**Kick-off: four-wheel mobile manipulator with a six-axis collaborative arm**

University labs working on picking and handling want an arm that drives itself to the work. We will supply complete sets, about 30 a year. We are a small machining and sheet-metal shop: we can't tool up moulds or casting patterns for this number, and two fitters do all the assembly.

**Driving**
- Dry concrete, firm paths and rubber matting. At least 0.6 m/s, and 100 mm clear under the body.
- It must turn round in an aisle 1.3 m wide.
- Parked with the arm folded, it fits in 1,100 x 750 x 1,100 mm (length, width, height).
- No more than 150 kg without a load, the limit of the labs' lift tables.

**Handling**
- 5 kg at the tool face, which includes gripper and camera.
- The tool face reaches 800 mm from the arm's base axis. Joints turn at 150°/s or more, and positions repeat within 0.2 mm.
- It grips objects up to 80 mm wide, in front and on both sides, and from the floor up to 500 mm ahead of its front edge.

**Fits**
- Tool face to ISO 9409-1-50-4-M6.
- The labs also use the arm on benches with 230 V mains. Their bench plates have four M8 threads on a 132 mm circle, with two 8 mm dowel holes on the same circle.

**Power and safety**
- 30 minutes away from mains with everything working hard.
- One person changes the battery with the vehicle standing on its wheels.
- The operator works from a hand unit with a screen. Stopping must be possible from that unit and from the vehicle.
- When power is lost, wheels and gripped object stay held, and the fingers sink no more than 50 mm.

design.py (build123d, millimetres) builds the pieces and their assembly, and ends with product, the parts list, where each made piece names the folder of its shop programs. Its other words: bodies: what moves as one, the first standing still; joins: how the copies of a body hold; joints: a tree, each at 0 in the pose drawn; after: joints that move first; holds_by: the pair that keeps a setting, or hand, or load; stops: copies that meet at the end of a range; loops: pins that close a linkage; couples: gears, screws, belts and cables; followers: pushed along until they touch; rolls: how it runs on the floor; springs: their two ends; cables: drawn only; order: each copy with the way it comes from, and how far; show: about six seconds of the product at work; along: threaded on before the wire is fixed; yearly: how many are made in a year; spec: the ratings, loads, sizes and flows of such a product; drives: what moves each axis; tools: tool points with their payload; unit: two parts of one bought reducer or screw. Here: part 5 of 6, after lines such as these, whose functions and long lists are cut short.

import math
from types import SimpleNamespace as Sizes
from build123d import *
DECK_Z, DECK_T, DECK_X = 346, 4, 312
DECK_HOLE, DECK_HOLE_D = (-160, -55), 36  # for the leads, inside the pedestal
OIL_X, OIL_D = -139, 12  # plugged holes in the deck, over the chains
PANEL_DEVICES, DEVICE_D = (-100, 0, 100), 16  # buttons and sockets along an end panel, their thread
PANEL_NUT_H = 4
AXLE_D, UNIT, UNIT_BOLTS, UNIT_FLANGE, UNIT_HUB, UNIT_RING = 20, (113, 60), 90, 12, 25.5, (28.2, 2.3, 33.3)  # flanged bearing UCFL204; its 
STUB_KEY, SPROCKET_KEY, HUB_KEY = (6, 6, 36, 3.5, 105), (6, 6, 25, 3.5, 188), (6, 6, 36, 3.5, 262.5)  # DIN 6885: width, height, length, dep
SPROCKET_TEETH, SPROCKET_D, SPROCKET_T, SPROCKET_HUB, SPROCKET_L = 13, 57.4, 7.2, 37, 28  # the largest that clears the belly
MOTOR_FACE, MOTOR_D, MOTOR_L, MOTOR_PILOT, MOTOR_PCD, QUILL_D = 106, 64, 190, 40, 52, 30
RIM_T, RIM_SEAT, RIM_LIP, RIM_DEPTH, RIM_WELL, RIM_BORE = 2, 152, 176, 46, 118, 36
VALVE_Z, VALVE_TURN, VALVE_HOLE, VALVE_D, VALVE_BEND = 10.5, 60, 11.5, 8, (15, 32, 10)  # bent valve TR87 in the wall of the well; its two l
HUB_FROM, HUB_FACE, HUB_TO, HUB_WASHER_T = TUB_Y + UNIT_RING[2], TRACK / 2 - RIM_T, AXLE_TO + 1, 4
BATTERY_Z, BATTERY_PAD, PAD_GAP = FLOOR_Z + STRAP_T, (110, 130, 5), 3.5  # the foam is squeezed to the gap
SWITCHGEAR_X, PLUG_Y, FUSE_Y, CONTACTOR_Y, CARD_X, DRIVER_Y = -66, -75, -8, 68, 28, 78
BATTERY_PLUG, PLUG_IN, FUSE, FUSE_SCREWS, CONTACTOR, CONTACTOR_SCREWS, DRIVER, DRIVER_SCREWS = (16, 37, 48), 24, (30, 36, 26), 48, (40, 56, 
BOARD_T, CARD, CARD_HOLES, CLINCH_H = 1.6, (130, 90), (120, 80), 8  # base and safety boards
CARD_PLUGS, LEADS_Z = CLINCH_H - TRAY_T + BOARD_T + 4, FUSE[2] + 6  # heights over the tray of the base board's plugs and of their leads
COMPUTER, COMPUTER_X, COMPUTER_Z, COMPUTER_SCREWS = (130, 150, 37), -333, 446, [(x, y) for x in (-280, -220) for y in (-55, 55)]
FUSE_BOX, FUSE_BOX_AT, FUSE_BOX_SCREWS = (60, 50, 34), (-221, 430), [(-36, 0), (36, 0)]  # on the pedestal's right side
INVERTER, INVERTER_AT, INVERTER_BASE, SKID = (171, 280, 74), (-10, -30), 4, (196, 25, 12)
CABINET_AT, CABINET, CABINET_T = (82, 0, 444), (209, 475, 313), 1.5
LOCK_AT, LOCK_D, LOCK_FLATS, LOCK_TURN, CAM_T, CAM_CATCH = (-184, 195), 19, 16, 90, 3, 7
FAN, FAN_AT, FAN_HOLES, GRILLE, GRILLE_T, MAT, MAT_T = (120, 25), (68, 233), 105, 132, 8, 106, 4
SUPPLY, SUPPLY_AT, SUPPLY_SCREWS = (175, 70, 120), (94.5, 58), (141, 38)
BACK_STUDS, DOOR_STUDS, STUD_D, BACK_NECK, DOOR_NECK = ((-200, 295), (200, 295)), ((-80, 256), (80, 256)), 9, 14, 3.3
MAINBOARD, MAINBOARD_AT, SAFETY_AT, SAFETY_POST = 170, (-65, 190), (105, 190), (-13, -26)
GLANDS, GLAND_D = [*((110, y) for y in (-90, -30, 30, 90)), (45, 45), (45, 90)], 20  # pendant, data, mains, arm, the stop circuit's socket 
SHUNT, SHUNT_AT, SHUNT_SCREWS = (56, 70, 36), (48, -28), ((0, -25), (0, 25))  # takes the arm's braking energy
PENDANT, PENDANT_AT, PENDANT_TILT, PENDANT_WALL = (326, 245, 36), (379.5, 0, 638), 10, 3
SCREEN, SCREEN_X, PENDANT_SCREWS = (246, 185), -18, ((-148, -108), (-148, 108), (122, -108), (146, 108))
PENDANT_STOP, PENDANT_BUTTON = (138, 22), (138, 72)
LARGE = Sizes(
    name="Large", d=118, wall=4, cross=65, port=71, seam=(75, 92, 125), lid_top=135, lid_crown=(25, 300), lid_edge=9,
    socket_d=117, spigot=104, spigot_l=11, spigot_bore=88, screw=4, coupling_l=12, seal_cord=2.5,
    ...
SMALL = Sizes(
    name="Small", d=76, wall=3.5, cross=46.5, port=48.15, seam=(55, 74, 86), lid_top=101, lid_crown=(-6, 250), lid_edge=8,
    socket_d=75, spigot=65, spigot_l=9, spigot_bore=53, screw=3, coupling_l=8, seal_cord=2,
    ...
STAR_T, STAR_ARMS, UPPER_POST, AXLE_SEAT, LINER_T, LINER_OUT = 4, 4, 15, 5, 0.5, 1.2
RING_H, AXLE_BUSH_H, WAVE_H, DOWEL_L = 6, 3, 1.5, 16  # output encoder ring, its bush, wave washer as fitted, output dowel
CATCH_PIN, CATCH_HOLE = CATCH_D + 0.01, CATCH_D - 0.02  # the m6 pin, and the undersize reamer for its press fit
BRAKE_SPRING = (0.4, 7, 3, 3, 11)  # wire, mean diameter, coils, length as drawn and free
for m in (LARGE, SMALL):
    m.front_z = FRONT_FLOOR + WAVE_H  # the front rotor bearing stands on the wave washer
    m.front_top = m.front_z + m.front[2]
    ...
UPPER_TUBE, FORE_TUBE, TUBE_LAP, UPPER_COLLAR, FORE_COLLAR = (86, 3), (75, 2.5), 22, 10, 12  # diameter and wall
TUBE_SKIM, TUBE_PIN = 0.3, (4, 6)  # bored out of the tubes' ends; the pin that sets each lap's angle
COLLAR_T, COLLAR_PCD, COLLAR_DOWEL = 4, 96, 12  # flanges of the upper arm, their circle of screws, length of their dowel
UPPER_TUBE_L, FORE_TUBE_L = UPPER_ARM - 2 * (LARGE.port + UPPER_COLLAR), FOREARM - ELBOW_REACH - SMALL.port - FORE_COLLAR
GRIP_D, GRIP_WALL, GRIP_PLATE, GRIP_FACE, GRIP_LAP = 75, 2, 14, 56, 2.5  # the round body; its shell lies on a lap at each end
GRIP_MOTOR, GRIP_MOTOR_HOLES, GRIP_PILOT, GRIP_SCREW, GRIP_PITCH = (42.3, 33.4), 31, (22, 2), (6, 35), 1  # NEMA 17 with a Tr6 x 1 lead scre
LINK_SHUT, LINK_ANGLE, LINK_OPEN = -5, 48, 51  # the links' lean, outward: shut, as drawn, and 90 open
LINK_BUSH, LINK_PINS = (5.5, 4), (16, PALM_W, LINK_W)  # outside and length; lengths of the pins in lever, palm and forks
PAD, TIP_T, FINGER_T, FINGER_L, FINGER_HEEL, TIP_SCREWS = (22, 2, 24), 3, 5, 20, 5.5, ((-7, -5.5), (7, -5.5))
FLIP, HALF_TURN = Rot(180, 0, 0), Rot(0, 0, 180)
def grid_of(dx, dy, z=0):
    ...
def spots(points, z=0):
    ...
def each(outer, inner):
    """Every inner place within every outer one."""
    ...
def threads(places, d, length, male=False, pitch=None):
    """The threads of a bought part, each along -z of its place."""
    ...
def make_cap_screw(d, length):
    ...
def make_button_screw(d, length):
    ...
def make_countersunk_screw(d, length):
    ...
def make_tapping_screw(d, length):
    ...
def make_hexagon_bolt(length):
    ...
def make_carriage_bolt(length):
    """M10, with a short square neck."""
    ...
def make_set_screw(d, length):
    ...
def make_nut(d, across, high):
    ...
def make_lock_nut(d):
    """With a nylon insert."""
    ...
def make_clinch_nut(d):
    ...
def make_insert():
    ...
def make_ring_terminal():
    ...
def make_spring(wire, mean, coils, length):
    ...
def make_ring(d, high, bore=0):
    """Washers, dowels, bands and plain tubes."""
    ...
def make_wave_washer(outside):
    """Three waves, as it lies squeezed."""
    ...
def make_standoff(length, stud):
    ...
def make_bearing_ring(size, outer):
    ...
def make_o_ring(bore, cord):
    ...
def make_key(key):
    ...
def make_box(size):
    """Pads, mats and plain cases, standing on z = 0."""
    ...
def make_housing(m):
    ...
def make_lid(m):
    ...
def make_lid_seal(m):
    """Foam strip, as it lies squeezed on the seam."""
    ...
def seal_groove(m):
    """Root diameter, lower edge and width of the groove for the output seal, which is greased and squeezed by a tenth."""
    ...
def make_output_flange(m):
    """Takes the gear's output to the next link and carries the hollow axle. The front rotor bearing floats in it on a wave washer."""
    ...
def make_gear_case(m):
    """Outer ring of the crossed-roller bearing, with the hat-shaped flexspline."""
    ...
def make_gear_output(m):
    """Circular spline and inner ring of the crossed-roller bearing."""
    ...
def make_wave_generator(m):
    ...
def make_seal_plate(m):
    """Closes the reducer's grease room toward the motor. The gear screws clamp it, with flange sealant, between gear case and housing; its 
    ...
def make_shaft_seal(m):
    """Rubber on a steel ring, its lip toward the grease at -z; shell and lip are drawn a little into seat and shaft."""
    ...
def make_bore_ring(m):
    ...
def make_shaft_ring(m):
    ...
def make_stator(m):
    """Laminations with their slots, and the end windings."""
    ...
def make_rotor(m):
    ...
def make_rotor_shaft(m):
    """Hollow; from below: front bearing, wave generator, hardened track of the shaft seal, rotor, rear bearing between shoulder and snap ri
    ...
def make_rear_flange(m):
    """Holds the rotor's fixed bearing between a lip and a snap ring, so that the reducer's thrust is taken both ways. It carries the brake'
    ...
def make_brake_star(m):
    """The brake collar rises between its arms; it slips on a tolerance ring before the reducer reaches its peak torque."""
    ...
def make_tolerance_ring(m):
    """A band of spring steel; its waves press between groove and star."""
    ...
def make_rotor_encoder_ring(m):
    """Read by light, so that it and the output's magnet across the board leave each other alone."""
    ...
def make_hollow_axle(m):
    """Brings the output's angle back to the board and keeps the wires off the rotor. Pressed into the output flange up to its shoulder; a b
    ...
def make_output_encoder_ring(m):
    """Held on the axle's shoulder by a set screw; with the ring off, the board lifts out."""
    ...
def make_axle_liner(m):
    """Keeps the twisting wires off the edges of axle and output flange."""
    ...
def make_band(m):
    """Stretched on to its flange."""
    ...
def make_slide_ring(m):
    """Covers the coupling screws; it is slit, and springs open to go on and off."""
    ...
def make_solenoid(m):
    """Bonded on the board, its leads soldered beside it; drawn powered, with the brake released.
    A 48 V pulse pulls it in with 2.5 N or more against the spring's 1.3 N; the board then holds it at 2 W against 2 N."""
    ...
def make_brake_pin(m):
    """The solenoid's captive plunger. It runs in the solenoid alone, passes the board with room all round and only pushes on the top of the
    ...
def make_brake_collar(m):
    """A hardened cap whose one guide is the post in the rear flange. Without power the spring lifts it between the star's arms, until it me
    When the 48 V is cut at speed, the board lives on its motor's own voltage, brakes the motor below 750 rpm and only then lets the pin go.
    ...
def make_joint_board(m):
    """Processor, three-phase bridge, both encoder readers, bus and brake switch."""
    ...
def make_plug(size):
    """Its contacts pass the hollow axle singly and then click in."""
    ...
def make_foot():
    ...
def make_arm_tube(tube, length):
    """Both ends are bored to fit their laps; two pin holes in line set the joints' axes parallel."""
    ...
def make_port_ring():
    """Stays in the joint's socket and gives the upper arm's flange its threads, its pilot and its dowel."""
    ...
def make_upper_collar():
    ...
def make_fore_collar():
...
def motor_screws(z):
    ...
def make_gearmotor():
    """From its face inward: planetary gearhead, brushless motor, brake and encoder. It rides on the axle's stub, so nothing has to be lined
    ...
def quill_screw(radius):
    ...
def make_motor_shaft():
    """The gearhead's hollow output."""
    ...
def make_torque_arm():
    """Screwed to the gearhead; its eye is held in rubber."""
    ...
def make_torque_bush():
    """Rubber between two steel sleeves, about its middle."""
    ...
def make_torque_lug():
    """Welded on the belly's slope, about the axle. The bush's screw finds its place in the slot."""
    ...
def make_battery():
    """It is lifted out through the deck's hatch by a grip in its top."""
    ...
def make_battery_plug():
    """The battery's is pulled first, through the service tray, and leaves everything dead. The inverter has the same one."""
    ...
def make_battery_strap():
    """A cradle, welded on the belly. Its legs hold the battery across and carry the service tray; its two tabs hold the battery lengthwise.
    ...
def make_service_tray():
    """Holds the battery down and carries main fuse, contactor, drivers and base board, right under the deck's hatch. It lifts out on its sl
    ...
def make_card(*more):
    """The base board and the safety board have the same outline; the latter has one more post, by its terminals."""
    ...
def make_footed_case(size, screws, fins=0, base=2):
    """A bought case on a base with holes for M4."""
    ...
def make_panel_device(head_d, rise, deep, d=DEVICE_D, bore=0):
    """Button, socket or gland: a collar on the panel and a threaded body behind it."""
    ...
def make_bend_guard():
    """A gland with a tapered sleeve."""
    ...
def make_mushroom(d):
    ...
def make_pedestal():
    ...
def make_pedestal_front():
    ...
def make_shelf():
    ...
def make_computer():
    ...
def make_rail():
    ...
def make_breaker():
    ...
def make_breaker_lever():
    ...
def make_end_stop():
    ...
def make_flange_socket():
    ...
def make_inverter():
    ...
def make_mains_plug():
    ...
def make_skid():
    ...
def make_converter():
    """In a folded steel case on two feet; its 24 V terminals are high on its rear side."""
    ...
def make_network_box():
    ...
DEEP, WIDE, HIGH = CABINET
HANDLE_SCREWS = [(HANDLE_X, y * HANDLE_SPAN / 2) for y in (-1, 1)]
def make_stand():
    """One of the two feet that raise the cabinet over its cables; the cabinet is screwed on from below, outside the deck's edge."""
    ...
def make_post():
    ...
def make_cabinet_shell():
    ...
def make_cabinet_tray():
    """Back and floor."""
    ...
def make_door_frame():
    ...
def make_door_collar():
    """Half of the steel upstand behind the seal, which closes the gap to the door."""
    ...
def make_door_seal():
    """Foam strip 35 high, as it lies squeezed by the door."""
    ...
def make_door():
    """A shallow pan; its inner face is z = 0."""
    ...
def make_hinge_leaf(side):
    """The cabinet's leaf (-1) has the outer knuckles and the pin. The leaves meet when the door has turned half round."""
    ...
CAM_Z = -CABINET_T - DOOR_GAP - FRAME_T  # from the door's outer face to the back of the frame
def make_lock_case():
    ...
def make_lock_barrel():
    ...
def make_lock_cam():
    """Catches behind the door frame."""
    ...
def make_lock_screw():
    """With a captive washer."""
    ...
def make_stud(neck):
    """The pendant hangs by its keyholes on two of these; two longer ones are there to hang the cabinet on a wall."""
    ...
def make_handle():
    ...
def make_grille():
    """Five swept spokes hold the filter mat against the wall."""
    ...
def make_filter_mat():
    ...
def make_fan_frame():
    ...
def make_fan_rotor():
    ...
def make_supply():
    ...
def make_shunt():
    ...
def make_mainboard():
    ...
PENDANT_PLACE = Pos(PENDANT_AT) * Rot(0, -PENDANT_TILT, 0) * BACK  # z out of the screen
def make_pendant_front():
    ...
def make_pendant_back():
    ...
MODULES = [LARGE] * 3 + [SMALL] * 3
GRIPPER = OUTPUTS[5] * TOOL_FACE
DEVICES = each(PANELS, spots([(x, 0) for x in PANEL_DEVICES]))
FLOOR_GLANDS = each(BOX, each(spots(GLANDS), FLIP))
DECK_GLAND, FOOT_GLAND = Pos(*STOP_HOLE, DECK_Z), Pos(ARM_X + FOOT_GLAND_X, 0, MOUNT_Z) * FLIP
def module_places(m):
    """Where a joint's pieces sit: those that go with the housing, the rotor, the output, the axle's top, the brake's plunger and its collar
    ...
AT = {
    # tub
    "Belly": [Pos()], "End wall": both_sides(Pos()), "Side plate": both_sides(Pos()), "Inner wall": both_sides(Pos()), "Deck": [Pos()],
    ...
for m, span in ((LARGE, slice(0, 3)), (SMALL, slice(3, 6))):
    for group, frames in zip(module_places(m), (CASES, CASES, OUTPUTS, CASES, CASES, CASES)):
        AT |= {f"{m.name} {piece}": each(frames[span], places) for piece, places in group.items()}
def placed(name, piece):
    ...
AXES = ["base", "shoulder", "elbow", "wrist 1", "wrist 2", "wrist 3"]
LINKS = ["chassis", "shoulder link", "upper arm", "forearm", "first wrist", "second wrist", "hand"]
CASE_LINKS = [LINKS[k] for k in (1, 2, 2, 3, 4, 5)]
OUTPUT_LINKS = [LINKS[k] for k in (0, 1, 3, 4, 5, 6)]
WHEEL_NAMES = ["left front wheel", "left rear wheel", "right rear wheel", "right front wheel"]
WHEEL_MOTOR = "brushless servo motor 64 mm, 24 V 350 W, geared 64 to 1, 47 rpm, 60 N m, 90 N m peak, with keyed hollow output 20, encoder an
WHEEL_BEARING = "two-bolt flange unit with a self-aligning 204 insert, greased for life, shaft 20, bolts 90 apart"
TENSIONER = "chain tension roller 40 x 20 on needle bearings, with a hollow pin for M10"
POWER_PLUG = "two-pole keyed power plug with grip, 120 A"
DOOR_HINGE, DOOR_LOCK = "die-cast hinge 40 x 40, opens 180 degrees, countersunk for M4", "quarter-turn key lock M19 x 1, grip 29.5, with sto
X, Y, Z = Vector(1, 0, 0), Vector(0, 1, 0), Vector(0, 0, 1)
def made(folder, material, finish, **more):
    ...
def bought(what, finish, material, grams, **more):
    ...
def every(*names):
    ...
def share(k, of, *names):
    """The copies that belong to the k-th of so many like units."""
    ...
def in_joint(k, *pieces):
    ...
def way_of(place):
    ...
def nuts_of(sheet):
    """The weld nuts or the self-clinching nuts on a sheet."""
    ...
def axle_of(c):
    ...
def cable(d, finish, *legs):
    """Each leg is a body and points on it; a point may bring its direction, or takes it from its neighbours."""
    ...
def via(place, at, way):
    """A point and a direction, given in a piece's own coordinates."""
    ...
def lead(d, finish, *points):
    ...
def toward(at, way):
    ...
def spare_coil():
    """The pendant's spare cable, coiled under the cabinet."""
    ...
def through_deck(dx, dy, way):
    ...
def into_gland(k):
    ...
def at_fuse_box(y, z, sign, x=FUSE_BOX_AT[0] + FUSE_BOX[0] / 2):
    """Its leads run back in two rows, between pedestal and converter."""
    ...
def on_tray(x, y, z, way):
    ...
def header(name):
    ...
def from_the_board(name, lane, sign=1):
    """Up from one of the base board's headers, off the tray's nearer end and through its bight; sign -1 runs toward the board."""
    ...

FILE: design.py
def control_leads():
    """The base board's inputs and outputs, and the network."""
    grey, computer, inner = "#9c9d97 plastic", COMPUTER_X + COMPUTER[0], DRIVER_Y - DRIVER[1] / 2
    return [
        *[lead(4, grey, header(name), on_tray(CARD_X + s * 50, s * 20, LEADS_Z + 5, s * Y), on_tray(CARD_X + s * 20, s * inner, 26, s * Y)) for name, s in (("left driver", -1), ("right driver", 1))],
        lead(3, grey, header("contactor"), on_tray(62, 20, 26, -X), on_tray(-12, 40, LEADS_Z, -X), on_tray(SWITCHGEAR_X + CONTACTOR[0] / 2, 46, 30, -X)),
        lead(4, "red plastic", *from_the_board("fuse box", 5), through_deck(-7, 7, Z), (-160, 10, 396), toward((-114, 98, 418), Y), at_fuse_box(118, 419, -1, -135), at_fuse_box(118, 419, -1)),
        *[lead(3, grey, *from_the_board(name, y), (215, 2 * y, 250), (290, 4 * y, 268), via(DEVICES[k], (0, 0, -deep), Z))
          for k, (name, y, deep) in enumerate((("stop buttons", -22, 26), ("power button", -2, 24), ("rear socket", 24, 16)))],
        *[lead(3, grey, *from_the_board(f"front socket {k + 1}", y), (-226, (y + end) / 2, 282), (-290, end, 280), via(DEVICES[k + 3], (0, 0, -16), Z)) for k, (y, end) in enumerate(((28, 96), (15, 0), (10, -54)))],
        lead(4, grey, *from_the_board("computer", 21), through_deck(7, 7, Z), toward((-160, -40, 425), Z), toward((computer, -30, 462), -X)),
        lead(5, grey, toward((computer, -55, 470), X), (-150, -70, 480), (-100, -112, 492), toward((-66, -138, 486), X), toward((-44, -104, 472), Y)),
        lead(6, grey, toward((-44, -104, 452), -Y), toward((-18, -132, 444), X), toward((50, -128, 440), X), toward((78, -122, 440), (1, 0.2, -0.6)), toward((92, -104, 410), (0.3, 0.6, -1)), toward((140, -50, 380), (1, 0.6, 0)),
             *into_gland(1), (150, -40, 510), toward((CABINET_AT[0] + 20, MAINBOARD_AT[0], CABINET_AT[2] + MAINBOARD_AT[1] - 84), Z))]


def cabinet_leads():
    """Mains and earth, the arm's cable and the pendant's, the stop circuit, and the wiring behind the door."""
    black, x, low = "black rubber", CABINET_AT[0] + CLINCH_H + BOARD_T + 5, CABINET_AT[2] + SAFETY_AT[1] - CARD[1] / 2
    supply, inner = CABINET_AT[2] + SUPPLY_AT[1], WIDE / 2 - CABINET_T - SUPPLY[2]
    earth, (on_floor, on_door) = "#9ab52a plastic", (via(at, (18, 0, 2), X) for at in AT["Earth terminal"])
    return [
        lead(3, earth, on_floor, toward((212, 44, 462), (-1, -0.6, 1.5)), toward((204, -10, supply - 14), -Y), toward((204, -inner, supply - 14), -Y)),  # to the terminal of the mains cord's earth core
        lead(3, earth, via(AT["Bonding terminal"][0], (18, 0, 2), X), toward((-270, -60, 362), (1, 1, 0)), toward((-170, 30, 358), (1, 0.5, 0)), toward((INVERTER_AT[0] - INVERTER[0] / 2, 30, 372), X)),
        cable(3, earth, ("door", [on_door, (302, 124, 490)]), ("chassis", [toward((270, 100, 520), (-1, -0.4, 0)), (250, 80, 480), toward((236, 62, 462), (-1, -0.6, -0.6)), (218, 54, 451), [on_floor[0], -on_floor[1]]])),
        lead(7, "#9c9d97 plastic", via(DEVICES[0], (0, 0, -26), -Z), (296, -84, 282), (200, -10, 290), *[via(DECK_GLAND, (0, 0, z), Z) for z in (-11, 20)], via(FLOOR_GLANDS[4], (0, 0, 8), -Z)),
        lead(14, "black plastic", *[via(FLOOR_GLANDS[4], (0, 0, z), -Z) for z in (44, 8)]),  # the rear stop button's plug; on a bench, another button's goes in here
        lead(7, "#9c9d97 plastic", via(FLOOR_GLANDS[4], (0, 0, -11), -Z),
             (122, 44, 560), toward((x, SAFETY_AT[0] - CARD[0] / 2 + 6, low + 24), -X)),
        lead(4, "red plastic", via(AT["Shunt regulator"][0], (0, SHUNT[1] / 2, 14), Y), (112, 24, 492), (104, 70, 548), toward((x, SAFETY_AT[0] - 12, low), Z)),
        lead(4, black, toward((165, -40, 520), (-1, -0.6, 0.4)), toward((CABINET_AT[0] + 20, MAINBOARD_AT[0] - 30, CABINET_AT[2] + MAINBOARD_AT[1] - 84), Z)),
        lead(7, black, via(AT["Mains plug"][0], (12, 0, 17), (1, 0.2, 0.3)), (38, -208, 420), (56, -208, 464), (40, -156, 494), (28, -70, 464), (40, 60, 448), (66, 132, 432), (100, 134, 388), (150, 76, 380),
             *into_gland(2), toward((192, -10, supply), -Y), toward((192, -inner, supply), -Y)),
        lead(6, black, toward((215, -inner, supply), Y), toward((215, inner, supply), Y)),
        lead(13, black, via(FOOT_GLAND, (0, 0, -11), Z), via(FOOT_GLAND, (0, 0, 20), Z), toward((-143, 0, 444), X), (-70, 0, 462), (-8, -45, 476), (10, -125, 480), (53, -190, 457), (96, -218, 417), (156, -226, 386), (233, -226, 370),
             (311, -220, 368), (362, -180, 384), (374, -110, 398), (372, 20, 398), (346, 150, 380), (280, 216, 362), (170, 224, 362), (84, 204, 392), (44, 156, 440), (10, 70, 454), (-8, -20, 452), (-4, -110, 462),
             (36, -182, 444), (88, -222, 398), (156, -232, 364), (233, -234, 348), (314, -228, 348), (366, -188, 364), (378, -110, 378), (366, -10, 380), (325, 62, 376), toward((245, 90, 372), -X),  # twice round the cabinet's feet
             *into_gland(3), (150, 98, 530), toward((x, SAFETY_AT[0] - 8, low), Z)),
        cable(9, black, ("door", [via(AT["Pendant gland"][0], (0, 0, z), Z) for z in (-9, 36)]),
              ("chassis", [toward((348, -100, 455), -Z), toward((318, -120, 422), -X), *spare_coil(), toward((216, -92, 380), (-1, 0, 0.6)),
                           *into_gland(0), (165, -40, 520), (130, 50, 535), toward((x, SAFETY_AT[0] - 42, low), Z)])),
        lead(5, "red plastic", toward((140, -inner, supply), Y), (122, -50, supply + 25), (108, 110, supply + 48), toward((x, SAFETY_AT[0] + 44, low), Z)),
        lead(5, "yellow plastic", toward((150, inner, supply), -Y), toward((150, 95, supply + 40), Z), (135, 85, low + 80), toward((112, SAFETY_AT[0] - 30, low + CARD[1] + 25), -X), toward((x, SAFETY_AT[0] - 30, low + CARD[1]), -Z)),
        cable(5, black, ("door", [via(AT["Pendant gland"][0], (0, 0, -9), -Z), via(PENDANT_PLACE, (-90, -40, -34), Y), via(PENDANT_PLACE, (-90, 0, -PENDANT_WALL - 12), Z)])),
        *[cable(3, "red plastic", ("door", [via(PENDANT_PLACE, (at[0] - DEVICE_D / 2, at[1], -22), -X), via(PENDANT_PLACE, (100, at[1], -PENDANT_WALL - 12), (-1, 0, 1))])) for at in (PENDANT_STOP, PENDANT_BUTTON)],
        lead(5, "yellow plastic", toward((x, SAFETY_AT[0] - CARD[0] / 2, low + 69), -Y), toward((x, MAINBOARD_AT[0] + MAINBOARD / 2 - 4, low + 69), -Y)),
        lead(3, black, toward((x, SAFETY_AT[0] - 46, low + CARD[1]), Z), toward((125, 20, 725), -Y), toward((CABINET_AT[0] + FAN_AT[0], FAN[1] + CABINET_T - WIDE / 2, 736), -Y))]


if __name__ == "__main__":
    assembly = Compound(children=[
        *placed("Belly", make_belly()),  # Belly
        *placed("End wall", make_end_wall()),  # End wall
        *placed("Side plate", make_side_plate()),  # Side plate
        *placed("Inner wall", make_inner_wall()),  # Inner wall
        *placed("Deck", make_deck()),  # Deck
        *placed("Deck screw", make_button_screw(6, 12)),  # Deck screw
        *placed("Grommet", make_grommet(DECK_HOLE_D, DECK_T, DECK_HOLE_D - 5, 3)),  # Grommet
        *placed("Tub nut", make_nut(6, 11, 5)),  # Tub nut
        *placed("Mount nut", make_nut(10, 17, 8)),  # Mount nut
        *placed("Clinch nut", make_clinch_nut(6)),  # Clinch nut
        *placed("Hatch lid", make_hatch_lid()),  # Hatch lid
        *placed("Hatch screw", make_button_screw(6, 16)),  # Hatch screw
        *placed("Oil plug", make_blind_grommet(OIL_D, DECK_T, 1)),  # Oil plug
        *placed("Service tray", make_service_tray()),  # Service tray
        *placed("Tray screw", make_button_screw(6, 12)),  # Tray screw
        *placed("Bumper", make_bumper()),  # Bumper
        *placed("Bumper stay", make_bumper_stay()),  # Bumper stay
        *placed("Bumper screw", make_cap_screw(6, 12)),  # Bumper screw
        *placed("End panel", make_end_panel()),  # End panel
        *placed("Panel screw", make_button_screw(3, 5)),  # Panel screw
        *placed("Stop switch", make_panel_device(13, 9, 26)),  # Stop switch
        *placed("Stop head", make_mushroom(29)),  # Stop head
        *placed("Power button", make_panel_device(14, 4.5, 24)),  # Power button
        *placed("Panel socket", make_panel_device(17, 7, 16)),  # Panel socket
        *placed("Panel nut", make_nut(DEVICE_D, 19, PANEL_NUT_H)),  # Panel nut
        *placed("Mount screw", make_cap_screw(10, 25)),  # Mount screw
        *placed("Wheel bearing", make_flange_bearing()),  # Wheel bearing
        *placed("Wheel bearing inner", make_flange_bearing_ring()),  # Wheel bearing inner
        *placed("Bearing set screw", make_set_screw(6, 5)),  # Bearing set screw
        *placed("Axle", make_axle(True)),  # Axle
        *placed("Idle axle", make_axle(False)),  # Idle axle
        *placed("Sprocket", make_sprocket()),  # Sprocket
        *placed("Sprocket key", make_key(SPROCKET_KEY)),  # Sprocket key
        *placed("Sprocket set screw", make_set_screw(6, 6)),  # Sprocket set screw
        *placed("Stub key", make_key(STUB_KEY)),  # Stub key
        *placed("Hub key", make_key(HUB_KEY)),  # Hub key
        *placed("Hub", make_hub()),  # Hub
        *placed("Hub washer", make_ring(28, HUB_WASHER_T, 10.5)),  # Hub washer
        *placed("Hub screw", make_cap_screw(10, 20)),  # Hub screw
        *placed("Rim half", make_rim_half()),  # Rim half
        *placed("Tyre", make_tyre()),  # Tyre
        *placed("Inner tube", make_inner_tube()),  # Inner tube
        *placed("Rim plug", make_blind_grommet(VALVE_HOLE, RIM_T, 1)),  # Rim plug
        *placed("Wheel bolt", make_hexagon_bolt(16)),  # Wheel bolt
        *placed("Chain", make_chain()),  # Chain
        *placed("Tension roller", make_roller()),  # Tension roller
        *placed("Roller pin", make_roller_pin()),  # Roller pin
        *placed("Roller screw", make_carriage_bolt(45)),  # Roller screw
        *placed("Roller nut", make_lock_nut(10)),  # Roller nut
        *placed("Chain guide", make_chain_guide()),  # Chain guide
        *placed("Guide screw", make_countersunk_screw(3, 8)),  # Guide screw
        *placed("Chain cover", make_chain_cover()),  # Chain cover
        *placed("Chain cover screw", make_button_screw(4, 6)),  # Chain cover screw
        *placed("Gearmotor", make_gearmotor()),  # Gearmotor
        *placed("Gearmotor shaft", make_motor_shaft()),  # Gearmotor shaft
        *placed("Gearmotor set screw", make_set_screw(5, 5)),  # Gearmotor set screw
        *placed("Torque arm", make_torque_arm()),  # Torque arm
        *placed("Motor screw", make_cap_screw(5, 14)),  # Motor screw
        *placed("Torque bush", make_torque_bush()),  # Torque bush
        *placed("Torque lug", make_torque_lug()),  # Torque lug
        *placed("Torque screw", make_cap_screw(10, 40)),  # Torque screw
        *placed("Torque nut", make_lock_nut(10)),  # Torque nut
        *placed("Battery", make_battery()),  # Battery
        *placed("Battery plug", make_battery_plug()),  # Battery plug
        *placed("Battery pad", make_box(BATTERY_PAD)),  # Battery pad
        *placed("Battery strap", make_battery_strap()),  # Battery strap
        *placed("Wheel driver", make_footed_case(DRIVER, [(DRIVER_SCREWS / 2, 0)], 12)),  # Wheel driver
        *placed("Main fuse", make_footed_case(FUSE, [(0, FUSE_SCREWS / 2)])),  # Main fuse
        *placed("Contactor", make_footed_case(CONTACTOR, [(0, CONTACTOR_SCREWS / 2)])),  # Contactor
        *placed("Bay screw", make_button_screw(4, 6)),  # Bay screw
        *placed("Board standoff", make_ring(4.2, CLINCH_H, 3)),  # Board standoff
        *placed("Board screw", make_button_screw(3, 6)),  # Board screw
        *placed("Base board", make_card()),  # Base board
        *placed("Pedestal", make_pedestal()),  # Pedestal
        *placed("Pedestal front", make_pedestal_front()),  # Pedestal front
        *placed("Shelf", make_shelf()),  # Shelf
        *placed("Weld nut", make_nut(8, 14, 6.5)),  # Weld nut
        *placed("Pedestal screw", make_cap_screw(6, 16)),  # Pedestal screw
        *placed("Bonding screw", make_button_screw(4, 12)),  # Bonding screw
        *placed("Bonding terminal", make_ring_terminal()),  # Bonding terminal
        *placed("Bonding nut", make_lock_nut(4)),  # Bonding nut
        *placed("Computer", make_computer()),  # Computer
        *placed("Computer screw", make_button_screw(4, 10)),  # Computer screw
        *placed("Top hat rail", make_rail()),  # Top hat rail
        *placed("Rail screw", make_button_screw(4, 6)),  # Rail screw
        *placed("Breaker", make_breaker()),  # Breaker
        *placed("Breaker lever", make_breaker_lever()),  # Breaker lever
        *placed("End stop", make_end_stop()),  # End stop
        *placed("Flange socket", make_flange_socket()),  # Flange socket
        *placed("Socket screw", make_button_screw(3, 6)),  # Socket screw
        *placed("Fuse box", make_footed_case(FUSE_BOX, FUSE_BOX_SCREWS[1:])),  # Fuse box
        *placed("Fuse box screw", make_button_screw(4, 6)),  # Fuse box screw
        *placed("Skid", make_skid()),  # Skid
        *placed("Inverter", make_inverter()),  # Inverter
        *placed("Inverter screw", make_cap_screw(4, 20)),  # Inverter screw
        *placed("Mains plug", make_mains_plug()),  # Mains plug
        *placed("Inverter plug", make_battery_plug()),  # Inverter plug
        *placed("Converter", make_converter()),  # Converter
        *placed("Converter screw", make_button_screw(4, 8)),  # Converter screw
        *placed("Network switch", make_network_box()),  # Network switch
        *placed("Cabinet stand", make_stand()),  # Cabinet stand
        *placed("Stand screw", make_cap_screw(6, 16)),  # Stand screw
        *placed("Cabinet post", make_post()),  # Cabinet post
        *placed("Post screw", make_cap_screw(6, 110)),  # Post screw
        *placed("Cabinet shell", make_cabinet_shell()),  # Cabinet shell
        *placed("Cabinet tray", make_cabinet_tray()),  # Cabinet tray
        *placed("Floor screw", make_cap_screw(6, 12)),  # Floor screw
        *placed("Door frame", make_door_frame()),  # Door frame
        *placed("Door seal", make_door_seal()),  # Door seal
        *placed("Door collar", make_door_collar()),  # Door collar
        *placed("Door", make_door()),  # Door
        *placed("Cabinet leaf", make_hinge_leaf(-1)),  # Cabinet leaf
        *placed("Door leaf", make_hinge_leaf(1)),  # Door leaf
        *placed("Hinge screw", make_countersunk_screw(4, 10)),  # Hinge screw
        *placed("Hinge nut", make_clinch_nut(4)),  # Hinge nut
        *placed("Lock case", make_lock_case()),  # Lock case
        *placed("Lock barrel", make_lock_barrel()),  # Lock barrel
        *placed("Lock cam", make_lock_cam()),  # Lock cam
        *placed("Lock nut", make_nut(LOCK_D, 22, PANEL_NUT_H)),  # Lock nut
        *placed("Lock screw", make_lock_screw()),  # Lock screw
        *placed("Back stud", make_stud(BACK_NECK)),  # Back stud
        *placed("Door stud", make_stud(DOOR_NECK)),  # Door stud
        *placed("Stud screw", make_button_screw(4, 8)),  # Stud screw
        *placed("Handle", make_handle()),  # Handle
        *placed("Handle screw", make_cap_screw(6, 12)),  # Handle screw
        *placed("Grille", make_grille()),  # Grille
        *placed("Filter mat", make_filter_mat()),  # Filter mat
        *placed("Fan frame", make_fan_frame()),  # Fan frame
        *placed("Fan rotor", make_fan_rotor()),  # Fan rotor
        *placed("Fan screw", make_cap_screw(3, 30)),  # Fan screw
        *placed("Grille screw", make_button_screw(3, 6)),  # Grille screw
        *placed("Grille insert", make_insert()),  # Grille insert
        *placed("Shunt regulator", make_shunt()),  # Shunt regulator
        *placed("Shunt screw", make_button_screw(4, 8)),  # Shunt screw
        *placed("Earth stud", make_ring(4, 10)),  # Earth stud
        *placed("Earth terminal", make_ring_terminal()),  # Earth terminal
        *placed("Earth nut", make_lock_nut(4)),  # Earth nut
        *placed("Arm supply", make_supply()),  # Arm supply
        *placed("Logic supply", make_supply()),  # Logic supply
        *placed("Supply screw", make_button_screw(4, 8)),  # Supply screw
        *placed("Mainboard", make_mainboard()),  # Mainboard
        *placed("Safety board", make_card(SAFETY_POST)),  # Safety board
        *placed("Gland", make_panel_device(22, 20, 11, GLAND_D, 13.5)),  # Gland
        *placed("Gland nut", make_nut(GLAND_D, 24, PANEL_NUT_H)),  # Gland nut
        *placed("Stop socket", make_panel_device(17, 8, 11, GLAND_D)),  # Stop socket
        *placed("Pendant front", make_pendant_front()),  # Pendant front
        *placed("Pendant back", make_pendant_back()),  # Pendant back
        *placed("Touch screen", make_box((SCREEN[0] + 12, SCREEN[1] + 12, 12))),  # Touch screen
        *placed("Pendant screw", make_tapping_screw(3.5, 13)),  # Pendant screw
        *placed("Pendant gland", make_bend_guard()),  # Pendant gland
        *placed("Foot", make_foot()),  # Foot
        *placed("Foot screw", make_cap_screw(8, 25)),  # Foot screw
        *placed("Foot dowel", make_ring(8, 16)),  # Foot dowel
        *placed("Upper collar", make_upper_collar()),  # Upper collar
        *placed("Upper collar screw", make_countersunk_screw(4, 12)),  # Upper collar screw
        *placed("Port ring", make_port_ring()),  # Port ring
        *placed("Port dowel", make_ring(LARGE.screw, COLLAR_DOWEL)),  # Port dowel
        *placed("Port screw", make_cap_screw(LARGE.screw, 12)),  # Port screw
        *placed("Upper slide ring", make_slide_ring(LARGE)),  # Upper slide ring
        *placed("Upper tube", make_arm_tube(UPPER_TUBE, UPPER_TUBE_L)),  # Upper tube
        *placed("Tube pin", make_ring(*TUBE_PIN)),  # Tube pin
        *placed("Elbow", make_elbow()),  # Elbow
        *placed("Forearm tube", make_arm_tube(FORE_TUBE, FORE_TUBE_L)),  # Forearm tube
        *placed("Forearm collar", make_fore_collar()),  # Forearm collar
        *placed("Forearm collar screw", make_countersunk_screw(3, 8)),  # Forearm collar screw
        *placed("Forearm band", make_band(SMALL)),  # Forearm band
        *placed("Forearm slide ring", make_slide_ring(SMALL)),  # Forearm slide ring
        *placed("Forearm tie", make_cable_tie(FORE_TUBE[0])),  # Forearm tie
        *placed("Upper arm tie", make_cable_tie(UPPER_TUBE[0])),  # Upper arm tie
        *placed("Tool flange", make_tool_flange()),  # Tool flange
        *placed("Tool socket", make_tool_socket()),  # Tool socket
        *placed("Tool standoff", make_standoff(5, 6)),  # Tool standoff
        *placed("Tool board", make_tool_board()),  # Tool board
        *placed("Tool board screw", make_button_screw(3, 5)),  # Tool board screw
        *placed("Tool plug", make_plug((7.5, 10, 7))),  # Tool plug
        *placed("Gripper grommet", make_grommet(6, GRIP_WALL, 4.2, 1.5)),  # Gripper grommet
        *placed("Camera bracket", make_camera_bracket()),  # Camera bracket
        *placed("Clamp screw", make_cap_screw(4, 20)),  # Clamp screw
        *placed("Clamp nut", make_lock_nut(4)),  # Clamp nut
        *placed("Camera", make_camera()),  # Camera
        *placed("Camera screw", make_button_screw(3, 14)),  # Camera screw
        *placed("Gripper plate", make_gripper_plate()),  # Gripper plate
        *placed("Gripper dowel", make_ring(6, 10)),  # Gripper dowel
        *placed("Gripper screw", make_button_screw(6, 12)),  # Gripper screw
        *placed("Gripper shell", make_gripper_shell()),  # Gripper shell
        *placed("Gripper body", make_gripper_body()),  # Gripper body
        *placed("Tie screw", make_cap_screw(4, 45)),  # Tie screw
        *placed("Gripper motor", make_grip_motor()),  # Gripper motor
        *placed("Gripper lead screw", make_grip_shaft()),  # Gripper lead screw
        *placed("Gripper motor screw", make_cap_screw(3, 16)),  # Gripper motor screw
        *placed("Gripper nut", make_gripper_nut()),  # Gripper nut
        *placed("Outer link", make_outer_link()),  # Outer link
        *placed("Inner link", make_inner_link()),  # Inner link
        *placed("Lever pin", make_link_pin(LINK_PINS[0])),  # Lever pin
        *placed("Root pin", make_link_pin(LINK_PINS[1])),  # Root pin
        *placed("Link pin", make_link_pin(LINK_PINS[2])),  # Link pin
        *placed("Link bush", make_link_bush()),  # Link bush
        *placed("Finger", make_finger()),  # Finger
        *placed("Finger tip", make_finger_tip()),  # Finger tip
        *placed("Tip screw", make_button_screw(3, 8)),  # Tip screw
        *placed("Finger pad", make_box(PAD)),  # Finger pad
        *placed("Large housing", make_housing(LARGE)),  # Large housing
        *placed("Large stator", make_stator(LARGE)),  # Large stator
        *placed("Large gear case", make_gear_case(LARGE)),  # Large gear case
        *placed("Large gear screw", make_cap_screw(LARGE.screw, LARGE.gear_l)),  # Large gear screw
        *placed("Large rear flange", make_rear_flange(LARGE)),  # Large rear flange

        *placed("Large rear bearing", make_bearing_ring(LARGE.rear, True)),  # Large rear bearing
        *placed("Large wave washer", make_wave_washer(LARGE.front[1])),  # Large wave washer
        *placed("Large bore ring", make_bore_ring(LARGE)),  # Large bore ring
        *placed("Large shaft ring", make_shaft_ring(LARGE)),  # Large shaft ring
        *placed("Large seal plate", make_seal_plate(LARGE)),  # Large seal plate
        *placed("Large shaft seal", make_shaft_seal(LARGE)),  # Large shaft seal
        *placed("Large brake post", make_ring(CATCH_PIN, LARGE.catch_l)),  # Large brake post
        *placed("Large lower standoff", make_standoff(LARGE.post_l, LARGE.rear_t + 5)),  # Large lower standoff
        *placed("Large joint board", make_joint_board(LARGE)),  # Large joint board
        *placed("Large axle bush", make_ring(LARGE.axle_d + 2, AXLE_BUSH_H, LARGE.axle_d)),  # Large axle bush
        *placed("Large brake solenoid", make_solenoid(LARGE)),  # Large brake solenoid
        *placed("Large brake pin", make_brake_pin(LARGE)),  # Large brake pin
        *placed("Large brake collar", make_brake_collar(LARGE)),  # Large brake collar
        *placed("Large brake spring", make_spring(*BRAKE_SPRING[:4])),  # Large brake spring
        *placed("Large plug", make_plug(LARGE.plug)),  # Large plug
        *placed("Large upper standoff", make_standoff(UPPER_POST, 6)),  # Large upper standoff
        *placed("Large lid seal", make_lid_seal(LARGE)),  # Large lid seal
        *placed("Large lid", make_lid(LARGE)),  # Large lid
        *placed("Large lid screw", make_button_screw(3, 8)),  # Large lid screw
        *placed("Large rotor shaft", make_rotor_shaft(LARGE)),  # Large rotor shaft
        *placed("Large rotor", make_rotor(LARGE)),  # Large rotor
        *placed("Large wave generator", make_wave_generator(LARGE)),  # Large wave generator
        *placed("Large front bearing inner", make_bearing_ring(LARGE.front, False)),  # Large front bearing inner
        *placed("Large rear bearing inner", make_bearing_ring(LARGE.rear, False)),  # Large rear bearing inner
        *placed("Large tolerance ring", make_tolerance_ring(LARGE)),  # Large tolerance ring
        *placed("Large brake star", make_brake_star(LARGE)),  # Large brake star
        *placed("Large rotor encoder ring", make_rotor_encoder_ring(LARGE)),  # Large rotor encoder ring
        *placed("Large gear output", make_gear_output(LARGE)),  # Large gear output
        *placed("Large output flange", make_output_flange(LARGE)),  # Large output flange
        *placed("Large output screw", make_cap_screw(LARGE.screw, 16)),  # Large output screw
        *placed("Large output dowel", make_ring(LARGE.screw, DOWEL_L)),  # Large output dowel
        *placed("Large output seal", make_o_ring(seal_groove(LARGE)[0], LARGE.seal_cord)),  # Large output seal
        *placed("Large front bearing", make_bearing_ring(LARGE.front, True)),  # Large front bearing
        *placed("Large hollow axle", make_hollow_axle(LARGE)),  # Large hollow axle
        *placed("Large axle liner", make_axle_liner(LARGE)),  # Large axle liner
        *placed("Large output encoder ring", make_output_encoder_ring(LARGE)),  # Large output encoder ring
        *placed("Large encoder set screw", make_set_screw(3, 4)),  # Large encoder set screw
        *placed("Large band", make_band(LARGE)),  # Large band
        *placed("Large slide ring", make_slide_ring(LARGE)),  # Large slide ring
        *placed("Large coupling screw", make_countersunk_screw(LARGE.screw, LARGE.coupling_l)),  # Large coupling screw
        *placed("Small housing", make_housing(SMALL)),  # Small housing
        *placed("Small stator", make_stator(SMALL)),  # Small stator
        *placed("Small gear case", make_gear_case(SMALL)),  # Small gear case
        *placed("Small gear screw", make_cap_screw(SMALL.screw, SMALL.gear_l)),  # Small gear screw
        *placed("Small rear flange", make_rear_flange(SMALL)),  # Small rear flange
        *placed("Small rear bearing", make_bearing_ring(SMALL.rear, True)),  # Small rear bearing
        *placed("Small wave washer", make_wave_washer(SMALL.front[1])),  # Small wave washer
        *placed("Small bore ring", make_bore_ring(SMALL)),  # Small bore ring
        *placed("Small shaft ring", make_shaft_ring(SMALL)),  # Small shaft ring
        *placed("Small seal plate", make_seal_plate(SMALL)),  # Small seal plate
        *placed("Small shaft seal", make_shaft_seal(SMALL)),  # Small shaft seal
        *placed("Small brake post", make_ring(CATCH_PIN, SMALL.catch_l)),  # Small brake post
        *placed("Small lower standoff", make_standoff(SMALL.post_l, SMALL.rear_t + 5)),  # Small lower standoff
        *placed("Small joint board", make_joint_board(SMALL)),  # Small joint board
        *placed("Small axle bush", make_ring(SMALL.axle_d + 2, AXLE_BUSH_H, SMALL.axle_d)),  # Small axle bush
        *placed("Small brake solenoid", make_solenoid(SMALL)),  # Small brake solenoid
        *placed("Small brake pin", make_brake_pin(SMALL)),  # Small brake pin
        *placed("Small brake collar", make_brake_collar(SMALL)),  # Small brake collar
        *placed("Small brake spring", make_spring(*BRAKE_SPRING[:4])),  # Small brake spring
        *placed("Small plug", make_plug(SMALL.plug)),  # Small plug
        *placed("Small upper standoff", make_standoff(UPPER_POST, 6)),  # Small upper standoff
        *placed("Small lid seal", make_lid_seal(SMALL)),  # Small lid seal
        *placed("Small lid", make_lid(SMALL)),  # Small lid
        *placed("Small lid screw", make_button_screw(3, 8)),  # Small lid screw
        *placed("Small rotor shaft", make_rotor_shaft(SMALL)),  # Small rotor shaft
        *placed("Small rotor", make_rotor(SMALL)),  # Small rotor
        *placed("Small wave generator", make_wave_generator(SMALL)),  # Small wave generator
        *placed("Small front bearing inner", make_bearing_ring(SMALL.front, False)),  # Small front bearing inner
        *placed("Small rear bearing inner", make_bearing_ring(SMALL.rear, False)),  # Small rear bearing inner
        *placed("Small tolerance ring", make_tolerance_ring(SMALL)),  # Small tolerance ring
        *placed("Small brake star", make_brake_star(SMALL)),  # Small brake star
        *placed("Small rotor encoder ring", make_rotor_encoder_ring(SMALL)),  # Small rotor encoder ring
        *placed("Small gear output", make_gear_output(SMALL)),  # Small gear output
        *placed("Small output flange", make_output_flange(SMALL)),  # Small output flange
        *placed("Small output screw", make_cap_screw(SMALL.screw, 16)),  # Small output screw
        *placed("Small output dowel", make_ring(SMALL.screw, DOWEL_L)),  # Small output dowel
        *placed("Small output seal", make_o_ring(seal_groove(SMALL)[0], SMALL.seal_cord)),  # Small output seal
        *placed("Small front bearing", make_bearing_ring(SMALL.front, True)),  # Small front bearing
        *placed("Small hollow axle", make_hollow_axle(SMALL)),  # Small hollow axle
        *placed("Small axle liner", make_axle_liner(SMALL)),  # Small axle liner
        *placed("Small output encoder ring", make_output_encoder_ring(SMALL)),  # Small output encoder ring
        *placed("Small encoder set screw", make_set_screw(3, 4)),  # Small encoder set screw
        *placed("Small band", make_band(SMALL)),  # Small band
        *placed("Small slide ring", make_slide_ring(SMALL)),  # Small slide ring
        *placed("Small coupling screw", make_countersunk_screw(SMALL.screw, SMALL.coupling_l)),  # Small coupling screw
    ])

NUT_RANGE = [nut_height(angle) - nut_height(LINK_ANGLE) for angle in (LINK_SHUT, LINK_OPEN)]
GRIP_TURN = 360 / GRIP_PITCH  # degrees of the lead screw for each millimetre of its nut
DOWN_TOOL, OUT_OF_DOOR = way_of(GRIPPER), [-Z * 30, X * 260]
WHEEL_BODIES = {name: axle_of(c) + share(c, 4, "Sprocket", "Sprocket key", "Sprocket set screw", "Hub key", "Hub", "Hub washer", "Hub screw", "Rim half", "Rim plug", "Tyre", "Inner tube", "Wheel bolt")
                + [copy for n in (c, c + 4) for copy in share(n, 8, "Wheel bearing inner", "Bearing set screw")]
                + (share(c // 2, 2, "Stub key", "Gearmotor shaft", "Gearmotor set screw") if c % 2 == 0 else []) for c, name in enumerate(WHEEL_NAMES)}
LINK_BODIES = {link: [] for link in LINKS} | {f"{axis} {part}": [] for axis in AXES for part in ("rotor", "brake", "catch")}
for k, axis in enumerate(AXES):
    for pieces, body in zip(module_places(MODULES[k]), (CASE_LINKS[k], f"{axis} rotor", OUTPUT_LINKS[k], OUTPUT_LINKS[k], f"{axis} brake", f"{axis} catch")):
        LINK_BODIES[body] += in_joint(k, *pieces)
LINK_BODIES["upper arm"] += every("Upper collar", "Upper collar screw", "Port ring", "Port dowel", "Port screw", "Upper slide ring", "Upper tube", "Upper arm tie") + share(0, 2, "Tube pin")
LINK_BODIES["forearm"] += every("Elbow", "Forearm tube", "Forearm collar", "Forearm collar screw", "Forearm band", "Forearm slide ring", "Forearm tie") + share(1, 2, "Tube pin")
LINK_BODIES["hand"] += every("Tool flange", "Tool socket", "Tool standoff", "Tool board", "Tool board screw", "Tool plug", "Camera bracket", "Clamp screw", "Clamp nut", "Camera", "Camera screw", "Gripper plate",
                             "Gripper dowel", "Gripper screw", "Gripper shell", "Gripper grommet", "Gripper body", "Tie screw", "Gripper motor", "Gripper motor screw", "Root pin") + every("Link pin")[:2]
GRIPPER_BODIES = {"lead screw": every("Gripper lead screw"), "gripper nut": every("Gripper nut")}
for j in (0, 1):
    GRIPPER_BODIES |= {f"outer link {j + 1}": share(j, 2, "Outer link", "Lever pin") + share(j, 4, "Link bush"), f"inner link {j + 1}": share(j, 2, "Inner link") + share(j + 2, 4, "Link bush"),
                       f"finger {j + 1}": share(j, 2, "Finger", "Finger tip", "Tip screw", "Finger pad") + share(j + 1, 3, "Link pin")}

DOOR_BODY = (every("Door", "Door leaf", "Door stud", "Lock case", "Lock nut", "Pendant front", "Pendant back", "Touch screen", "Pendant screw", "Pendant gland") + nuts_of("Door-1") + every("Panel nut")[6:]
             + share(1, 2, "Hinge screw", "Stud screw", "Earth stud", "Earth terminal", "Earth nut", "Stop switch", "Stop head", "Power button"))

product = {
    "name": "Four-wheel mobile manipulator with a six-axis collaborative arm",
    "yearly": 30,
    "pieces": {
        "Belly": made("belly", "mild steel S235", "black paint"),
        "End wall": made("end_wall", "mild steel S235", "black paint"),
        "Side plate": made("side_plate", "mild steel S235", "black paint"),
        "Inner wall": made("inner_wall", "mild steel S235", "black paint"),
        "Deck": made("deck", "aluminium 5052-H32", "black paint"),
        "Deck screw": {"bought": "ISO7380 M6x12", "finish": "blackened steel"},
        "Grommet": bought("rubber grommet for a 36 hole, 4 panel", "black rubber", "rubber EPDM", 4),
        "Tub nut": bought("hexagon weld nut DIN 929 M6", "black paint", "mild steel S235", 3, threads=threads(FLIP, 6, 5)),
        "Mount nut": bought("hexagon weld nut DIN 929 M10", "black paint", "mild steel S235", 10, threads=threads(FLIP, 10, 8)),
        "Clinch nut": {"bought": "CLINCH M6"},
        "Hatch lid": made("hatch_lid", "aluminium 5052-H32", "black paint"),
        "Hatch screw": {"bought": "ISO7380 M6x16", "finish": "blackened steel"},
        "Oil plug": bought("blind rubber grommet for a 12 hole, 4 panel", "black rubber", "rubber NBR", 0.7),
        "Service tray": made("service_tray", "mild steel S235", "black paint"),
        "Tray screw": {"bought": "ISO7380 M6x12", "finish": "blackened steel"},
        "Bumper": made("bumper", "mild steel S235", "black paint"),
        "Bumper stay": made("bumper_stay", "mild steel S235", "black paint"),
        "Bumper screw": {"bought": "ISO4762 M6x12", "finish": "blackened steel"},
        "End panel": made("end_panel", "stainless steel 304", "stainless steel"),
        "Panel screw": {"bought": "ISO7380 M3x5"},
        "Stop switch": bought("emergency stop button 16 mm, twist release, 4 NC, 24 V 3 A", "yellow plastic", "PA6", 14, threads=threads(Pos(), DEVICE_D, 26, True, 1)),
        "Stop head": bought("emergency stop button 16 mm, twist release, 4 NC, 24 V 3 A", "red plastic", "PA6", 5),
        "Power button": bought("panel push button 16 mm, 1 NO, 24 V 2 A", "stainless steel", "stainless steel 304", 15, threads=threads(Pos(), DEVICE_D, 24, True, 1)),
        "Panel socket": bought("circular panel socket 16 mm with cap, 4 pins, 7 A", "nickel", "brass", 14, threads=threads(Pos(), DEVICE_D, 16, True, 1)),
        "Panel nut": bought("panel nut M16 x 1", "nickel", "brass", 4, threads=threads(FLIP, DEVICE_D, PANEL_NUT_H, pitch=1)),
        "Mount screw": {"bought": "ISO4762 M10x25"},
        "Wheel bearing": bought(WHEEL_BEARING, "black paint", "cast iron", 388),
        "Wheel bearing inner": bought(WHEEL_BEARING, "bright steel", "bearing steel 100Cr6", 72, threads=threads(ring_screw(UNIT_RING[0] / 2), 6, 4)),
        "Bearing set screw": {"bought": "ISO4026 M6x5"},
        "Axle": made("axle", "alloy steel 42CrMo4", "zinc steel"),
        "Idle axle": made("idle_axle", "alloy steel 42CrMo4", "zinc steel"),
        "Sprocket": bought("sprocket 08B-1, 13 teeth, hardened, bore 20, keyway, tapped M6", "blackened steel", "steel C45", 190, threads=threads(sprocket_screw(SPROCKET_HUB / 2), 6, 5.5)),
        "Sprocket key": bought("parallel key DIN 6885 A 6 x 6 x 25", "steel", "steel C45", 7),
        "Sprocket set screw": {"bought": "ISO4026 M6x6"},
        "Stub key": bought("parallel key DIN 6885 A 6 x 6 x 36", "steel", "steel C45", 10),
        "Hub key": bought("parallel key DIN 6885 A 6 x 6 x 36", "steel", "steel C45", 10),
        "Hub": made("hub", "steel C45", "blackened steel"),
        "Hub washer": bought("heavy washer DIN 6340 M10", "zinc steel", "steel", 16),
        "Hub screw": {"bought": "ISO4762 M10x20", "finish": "zinc steel"},
        "Rim half": made("rim_half", "steel DC01", "black paint"),
        "Tyre": bought("pneumatic tyre 13 x 5.00-6 with inner tube, valve TR87, 310 x 110, 130 kg", "#2b2b2e rubber", "rubber NR", 2000),
        "Inner tube": bought("pneumatic tyre 13 x 5.00-6 with inner tube, valve TR87, 310 x 110, 130 kg", "black rubber", "rubber", 320),
        "Rim plug": bought("blind rubber grommet for an 11.5 hole, 2 panel", "black rubber", "rubber EPDM", 0.5),
        "Wheel bolt": {"bought": "ISO4017 M8x16", "finish": "zinc steel"},
        # a skid turn pulls the chain with 1.4 kN; if one wheel takes the motor's whole peak, with 3.4 kN, a fifth of what breaks it
        "Chain": bought("roller chain 08B-1, simplex, 94 pitches, with connecting link", "grey steel", "steel", 835),
        "Tension roller": bought(TENSIONER, "steel", "bearing steel", 150),
        "Roller pin": bought(TENSIONER, "steel", "bearing steel", 50),
        "Roller screw": bought("carriage bolt with short square neck ISO 8678 M10 x 45, class 8.8", "zinc steel", "steel", 37, threads=threads(Pos(0, 0, -19), 10, 26, True)),
        "Roller nut": {"bought": "ISO7040 M10"},
        "Chain guide": made("chain_guide", "acetal (POM)", "white plastic"),
        "Guide screw": {"bought": "ISO10642 M3x8"},
        "Chain cover": made("chain_cover", "aluminium 5052-H32", "black paint"),
        "Chain cover screw": {"bought": "ISO7380 M4x6", "finish": "blackened steel"},
        "Gearmotor": bought(WHEEL_MOTOR, "black paint", "steel", 3100, threads=threads(motor_screws(0), 5, 10)),
        "Gearmotor shaft": bought(WHEEL_MOTOR, "steel", "steel", 140, threads=threads(quill_screw(QUILL_D / 2), 5, 5)),
        "Gearmotor set screw": {"bought": "ISO4026 M5x5"},
        "Torque arm": made("torque_arm", "mild steel S235", "zinc steel"),
        "Motor screw": {"bought": "ISO4762 M5x14"},
        "Torque bush": bought("rubber-bonded bush 10 x 25 x 16 in steel sleeves, inner sleeve 18 long", "zinc steel", "steel", 30),
        "Torque lug": made("torque_lug", "mild steel S235", "black paint"),
        "Torque screw": {"bought": "ISO4762 M10x40"},
        "Torque nut": {"bought": "ISO7040 M10"},
        "Battery": bought("LiFePO4 battery 24 V 40 Ah, 100 A, with protection board, thermistor and socket", "#20406a plastic", "ABS", 10500),
        "Battery plug": bought(POWER_PLUG, "red plastic", "PC", 45),
        "Battery pad": made("battery_pad", "foam", "black foam"),
        "Battery strap": made("battery_strap", "mild steel S235", "black paint"),
        "Wheel driver": bought("brushless servo driver 24 V, 20 A, limited to 27 A peak, with brake output and a torque-off input that precharges it", "black anodised", "aluminium", 320),
        "Main fuse": bought("fuse block 32 V: 80 A main, 25 A charger", "black plastic", "PBT-GF30", 60),
        "Contactor": bought("DC contactor 100 A with mirror contact, coil 24 V 3 W", "black plastic", "PBT-GF30", 190),
        "Bay screw": {"bought": "ISO7380 M4x6"},
        "Board standoff": {"bought": "STANDOFF M3x8"},
        "Board screw": {"bought": "ISO7380 M3x6"},
        "Base board": made("base_board", "FR4", "green"),
        "Pedestal": made("pedestal", "mild steel S235", "black paint"),
        "Pedestal front": made("pedestal_front", "mild steel S235", "black paint"),
        "Shelf": made("shelf", "mild steel S235", "black paint"),
        "Weld nut": bought("hexagon weld nut DIN 929 M8", "black paint", "mild steel S235", 6, threads=threads(FLIP, 8, 6.5)),
        "Pedestal screw": {"bought": "ISO4762 M6x16", "finish": "blackened steel"},
        "Bonding screw": {"bought": "ISO7380 M4x12", "finish": "blackened steel"},
        "Bonding terminal": bought("crimp ring terminal M4, 1.5 mm2", "tin", "copper", 1),
        "Bonding nut": {"bought": "ISO10511 M4"},
        "Computer": bought("fanless computer with wireless link, 12 V 25 W", "#46474b paint", "aluminium", 800, threads=threads(each(spots(COMPUTER_SCREWS, COMPUTER_Z), FLIP), 4, 8)),
        "Computer screw": {"bought": "ISO7380 M4x10"},
        "Top hat rail": bought("top-hat rail EN 60715, 35 x 7.5, 82 long", "#d5cf9a zinc", "steel", 28),
        "Rail screw": {"bought": "ISO7380 M4x6"},
        "Breaker": bought("two-pole DC circuit breaker 63 A", "#dedede plastic", "PA6 V0", 220),
        "Breaker lever": bought("two-pole DC circuit breaker 63 A", "#d8323c plastic", "PA6 V0", 4),
        "End stop": bought("end clamp for top-hat rail", "white plastic", "PA6", 10),
        "Flange socket": bought("square-flange circular socket, 4 pins, 25 A, for the charger", "aluminium", "aluminium", 30),
        "Socket screw": {"bought": "ISO7380 M3x6", "finish": "blackened steel"},
        "Fuse box": bought("blade fuse box with 100 A feed-through studs, negative bus and splash cover, 32 V: 15 A converter, 5 A base board", "black plastic", "PBT-GF30", 90),
        "Fuse box screw": {"bought": "ISO7380 M4x6", "finish": "blackened steel"},
        "Skid": made("skid", "aluminium 6061-T6", "black anodised"),
        "Inverter": bought("sine inverter 24 V to 230 V, 1000 W, with earthed outlet and residual-current trip", "#c3c6c9 anodised aluminium", "aluminium", 3200),
        "Inverter screw": {"bought": "ISO4762 M4x20"},
        "Mains plug": bought("moulded angled mains plug 230 V 16 A with earth", "black plastic", "PVC", 45),
        "Inverter plug": bought(POWER_PLUG, "red plastic", "PC", 45),
        "Converter": bought("DC converter 24 V to 12 V, 200 W, fanless, in a case with feet", "#9aa0a2 paint", "steel", 1200),
        "Converter screw": {"bought": "ISO7380 M4x8"},
        "Network switch": bought("Ethernet switch, 5 ports, 12 V 3 W", "#d9dbdb plastic", "ABS", 120),
        "Cabinet stand": made("cabinet_stand", "mild steel S235", "black paint"),
        "Stand screw": {"bought": "ISO4762 M6x16", "finish": "blackened steel"},
        "Cabinet post": made("cabinet_post", "aluminium 6063-T6", "aluminium"),
        "Post screw": {"bought": "ISO4762 M6x110"},
        "Cabinet shell": made("cabinet_shell", "steel DC01", "#8f9496 paint"),
        "Cabinet tray": made("cabinet_tray", "steel DC01", "#8f9496 paint"),
        "Floor screw": {"bought": "ISO4762 M6x12", "finish": "blackened steel"},
        "Door frame": made("door_frame", "steel DC01", "#8f9496 paint"),
        "Door seal": bought("self-adhesive polyurethane foam strip 12 x 35", "#404247 foam", "foam", 20),
        "Door collar": made("door_collar", "steel DC01", "#8f9496 paint"),
        "Door": made("door", "steel DC01", "#8f9496 paint"),
        "Cabinet leaf": bought(DOOR_HINGE, "black paint", "zinc", 24),
        "Door leaf": bought(DOOR_HINGE, "black paint", "zinc", 22),
        "Hinge screw": {"bought": "ISO10642 M4x10"},
        "Hinge nut": {"bought": "CLINCH M4"},
        "Lock case": bought(DOOR_LOCK, "chrome", "zinc", 30, threads=threads(Pos(), LOCK_D, -CAM_Z - 0.5, True, 1)),
        "Lock barrel": bought(DOOR_LOCK, "chrome", "zinc", 22, threads=threads(Pos(0, 0, CAM_Z - CAM_T + 0.2) * FLIP, 4, 10)),
        "Lock cam": bought("lock cam, flat, 30 long, square hole 8", "zinc steel", "steel", 14),
        "Lock nut": bought("lock's fixing nut M19 x 1", "zinc steel", "steel", 4, threads=threads(FLIP, LOCK_D, PANEL_NUT_H, pitch=1)),
        "Lock screw": bought("button screw M4 x 8 with captive washer", "zinc steel", "steel", 2, threads=threads(Pos(), 4, 8, True)),
        "Back stud": made("back_stud", "stainless steel 303", "stainless steel"),
        "Door stud": made("door_stud", "stainless steel 303", "stainless steel"),
        "Stud screw": {"bought": "ISO7380 M4x8"},
        "Handle": bought("bridge handle, 132 between M6 threads", "#33343c plastic", "PA6-GF30", 95, threads=threads(each(spots([(0, y) for _, y in HANDLE_SCREWS]), FLIP), 6, 12)),
        "Handle screw": {"bought": "ISO4762 M6x12"},
        "Grille": made("grille", "PA12", "#62666a plastic"),
        "Filter mat": made("filter_mat", "foam", "#2c2d2f foam"),
        "Fan frame": bought("axial fan 120 x 120 x 25, 12 V 3 W", "black plastic", "PBT-GF30", 100),
        "Fan rotor": bought("axial fan 120 x 120 x 25, 12 V 3 W", "black plastic", "PBT-GF30", 50),
        "Fan screw": {"bought": "ISO4762 M3x30"},
        "Grille screw": {"bought": "ISO7380 M3x6"},
        "Grille insert": {"bought": "INSERT M3x5"},
        "Shunt regulator": bought("shunt regulator with its resistor, 52 V, 30 W, 500 W peak", "black anodised", "aluminium", 220, threads=threads(each(spots(SHUNT_SCREWS), FLIP), 4, 8)),
        "Shunt screw": {"bought": "ISO7380 M4x8"},
        "Earth stud": {"bought": "STUD M4x10"},
        "Earth terminal": bought("crimp ring terminal M4, 1.5 mm2", "tin", "copper", 1),
        "Earth nut": {"bought": "ISO10511 M4"},
        "Arm supply": bought("enclosed power supply 48 V 600 W, 12.5 A, with mains fuse", "aluminium", "aluminium", 2000, threads=threads(grid_of(*SUPPLY_SCREWS), 4, 8)),
        "Logic supply": bought("enclosed power supply 12 V 100 W, with mains fuse", "aluminium", "aluminium", 1300, threads=threads(grid_of(*SUPPLY_SCREWS), 4, 8)),
        "Supply screw": {"bought": "ISO7380 M4x8", "finish": "zinc steel"},
        "Mainboard": bought("Mini-ITX mainboard with processor and heat sink, 12 V 25 W", "green", "FR4", 450),
        "Safety board": made("safety_board", "FR4", "green"),
        "Gland": bought("cable gland M20 x 1.5", "black plastic", "PA6", 11, threads=threads(Pos(), GLAND_D, 11, True, 1.5)),
        "Gland nut": bought("gland lock nut M20 x 1.5", "nickel", "brass", 6, threads=threads(FLIP, GLAND_D, PANEL_NUT_H, pitch=1.5)),
        "Stop socket": bought("circular panel socket M20 x 1.5 with plug, 8 pins, 30 V 2 A", "nickel", "brass", 20, threads=threads(Pos(), GLAND_D, 11, True, 1.5)),
        "Pendant front": made("pendant_front", "PA12", "#a9cbe2 plastic"),
        "Pendant back": made("pendant_back", "PA12", "#7f868b plastic"),
        "Touch screen": bought("12 inch touch display with controller, 12 V 8 W", "#1c2630 plastic", "glass", 800),
        "Pendant screw": {"bought": "TAPPING 3.5x13"},
        "Pendant gland": bought("cable gland M16 x 1 with bend guard", "black plastic", "PA6", 10, threads=threads(Pos(), DEVICE_D, 9, True, 1)),
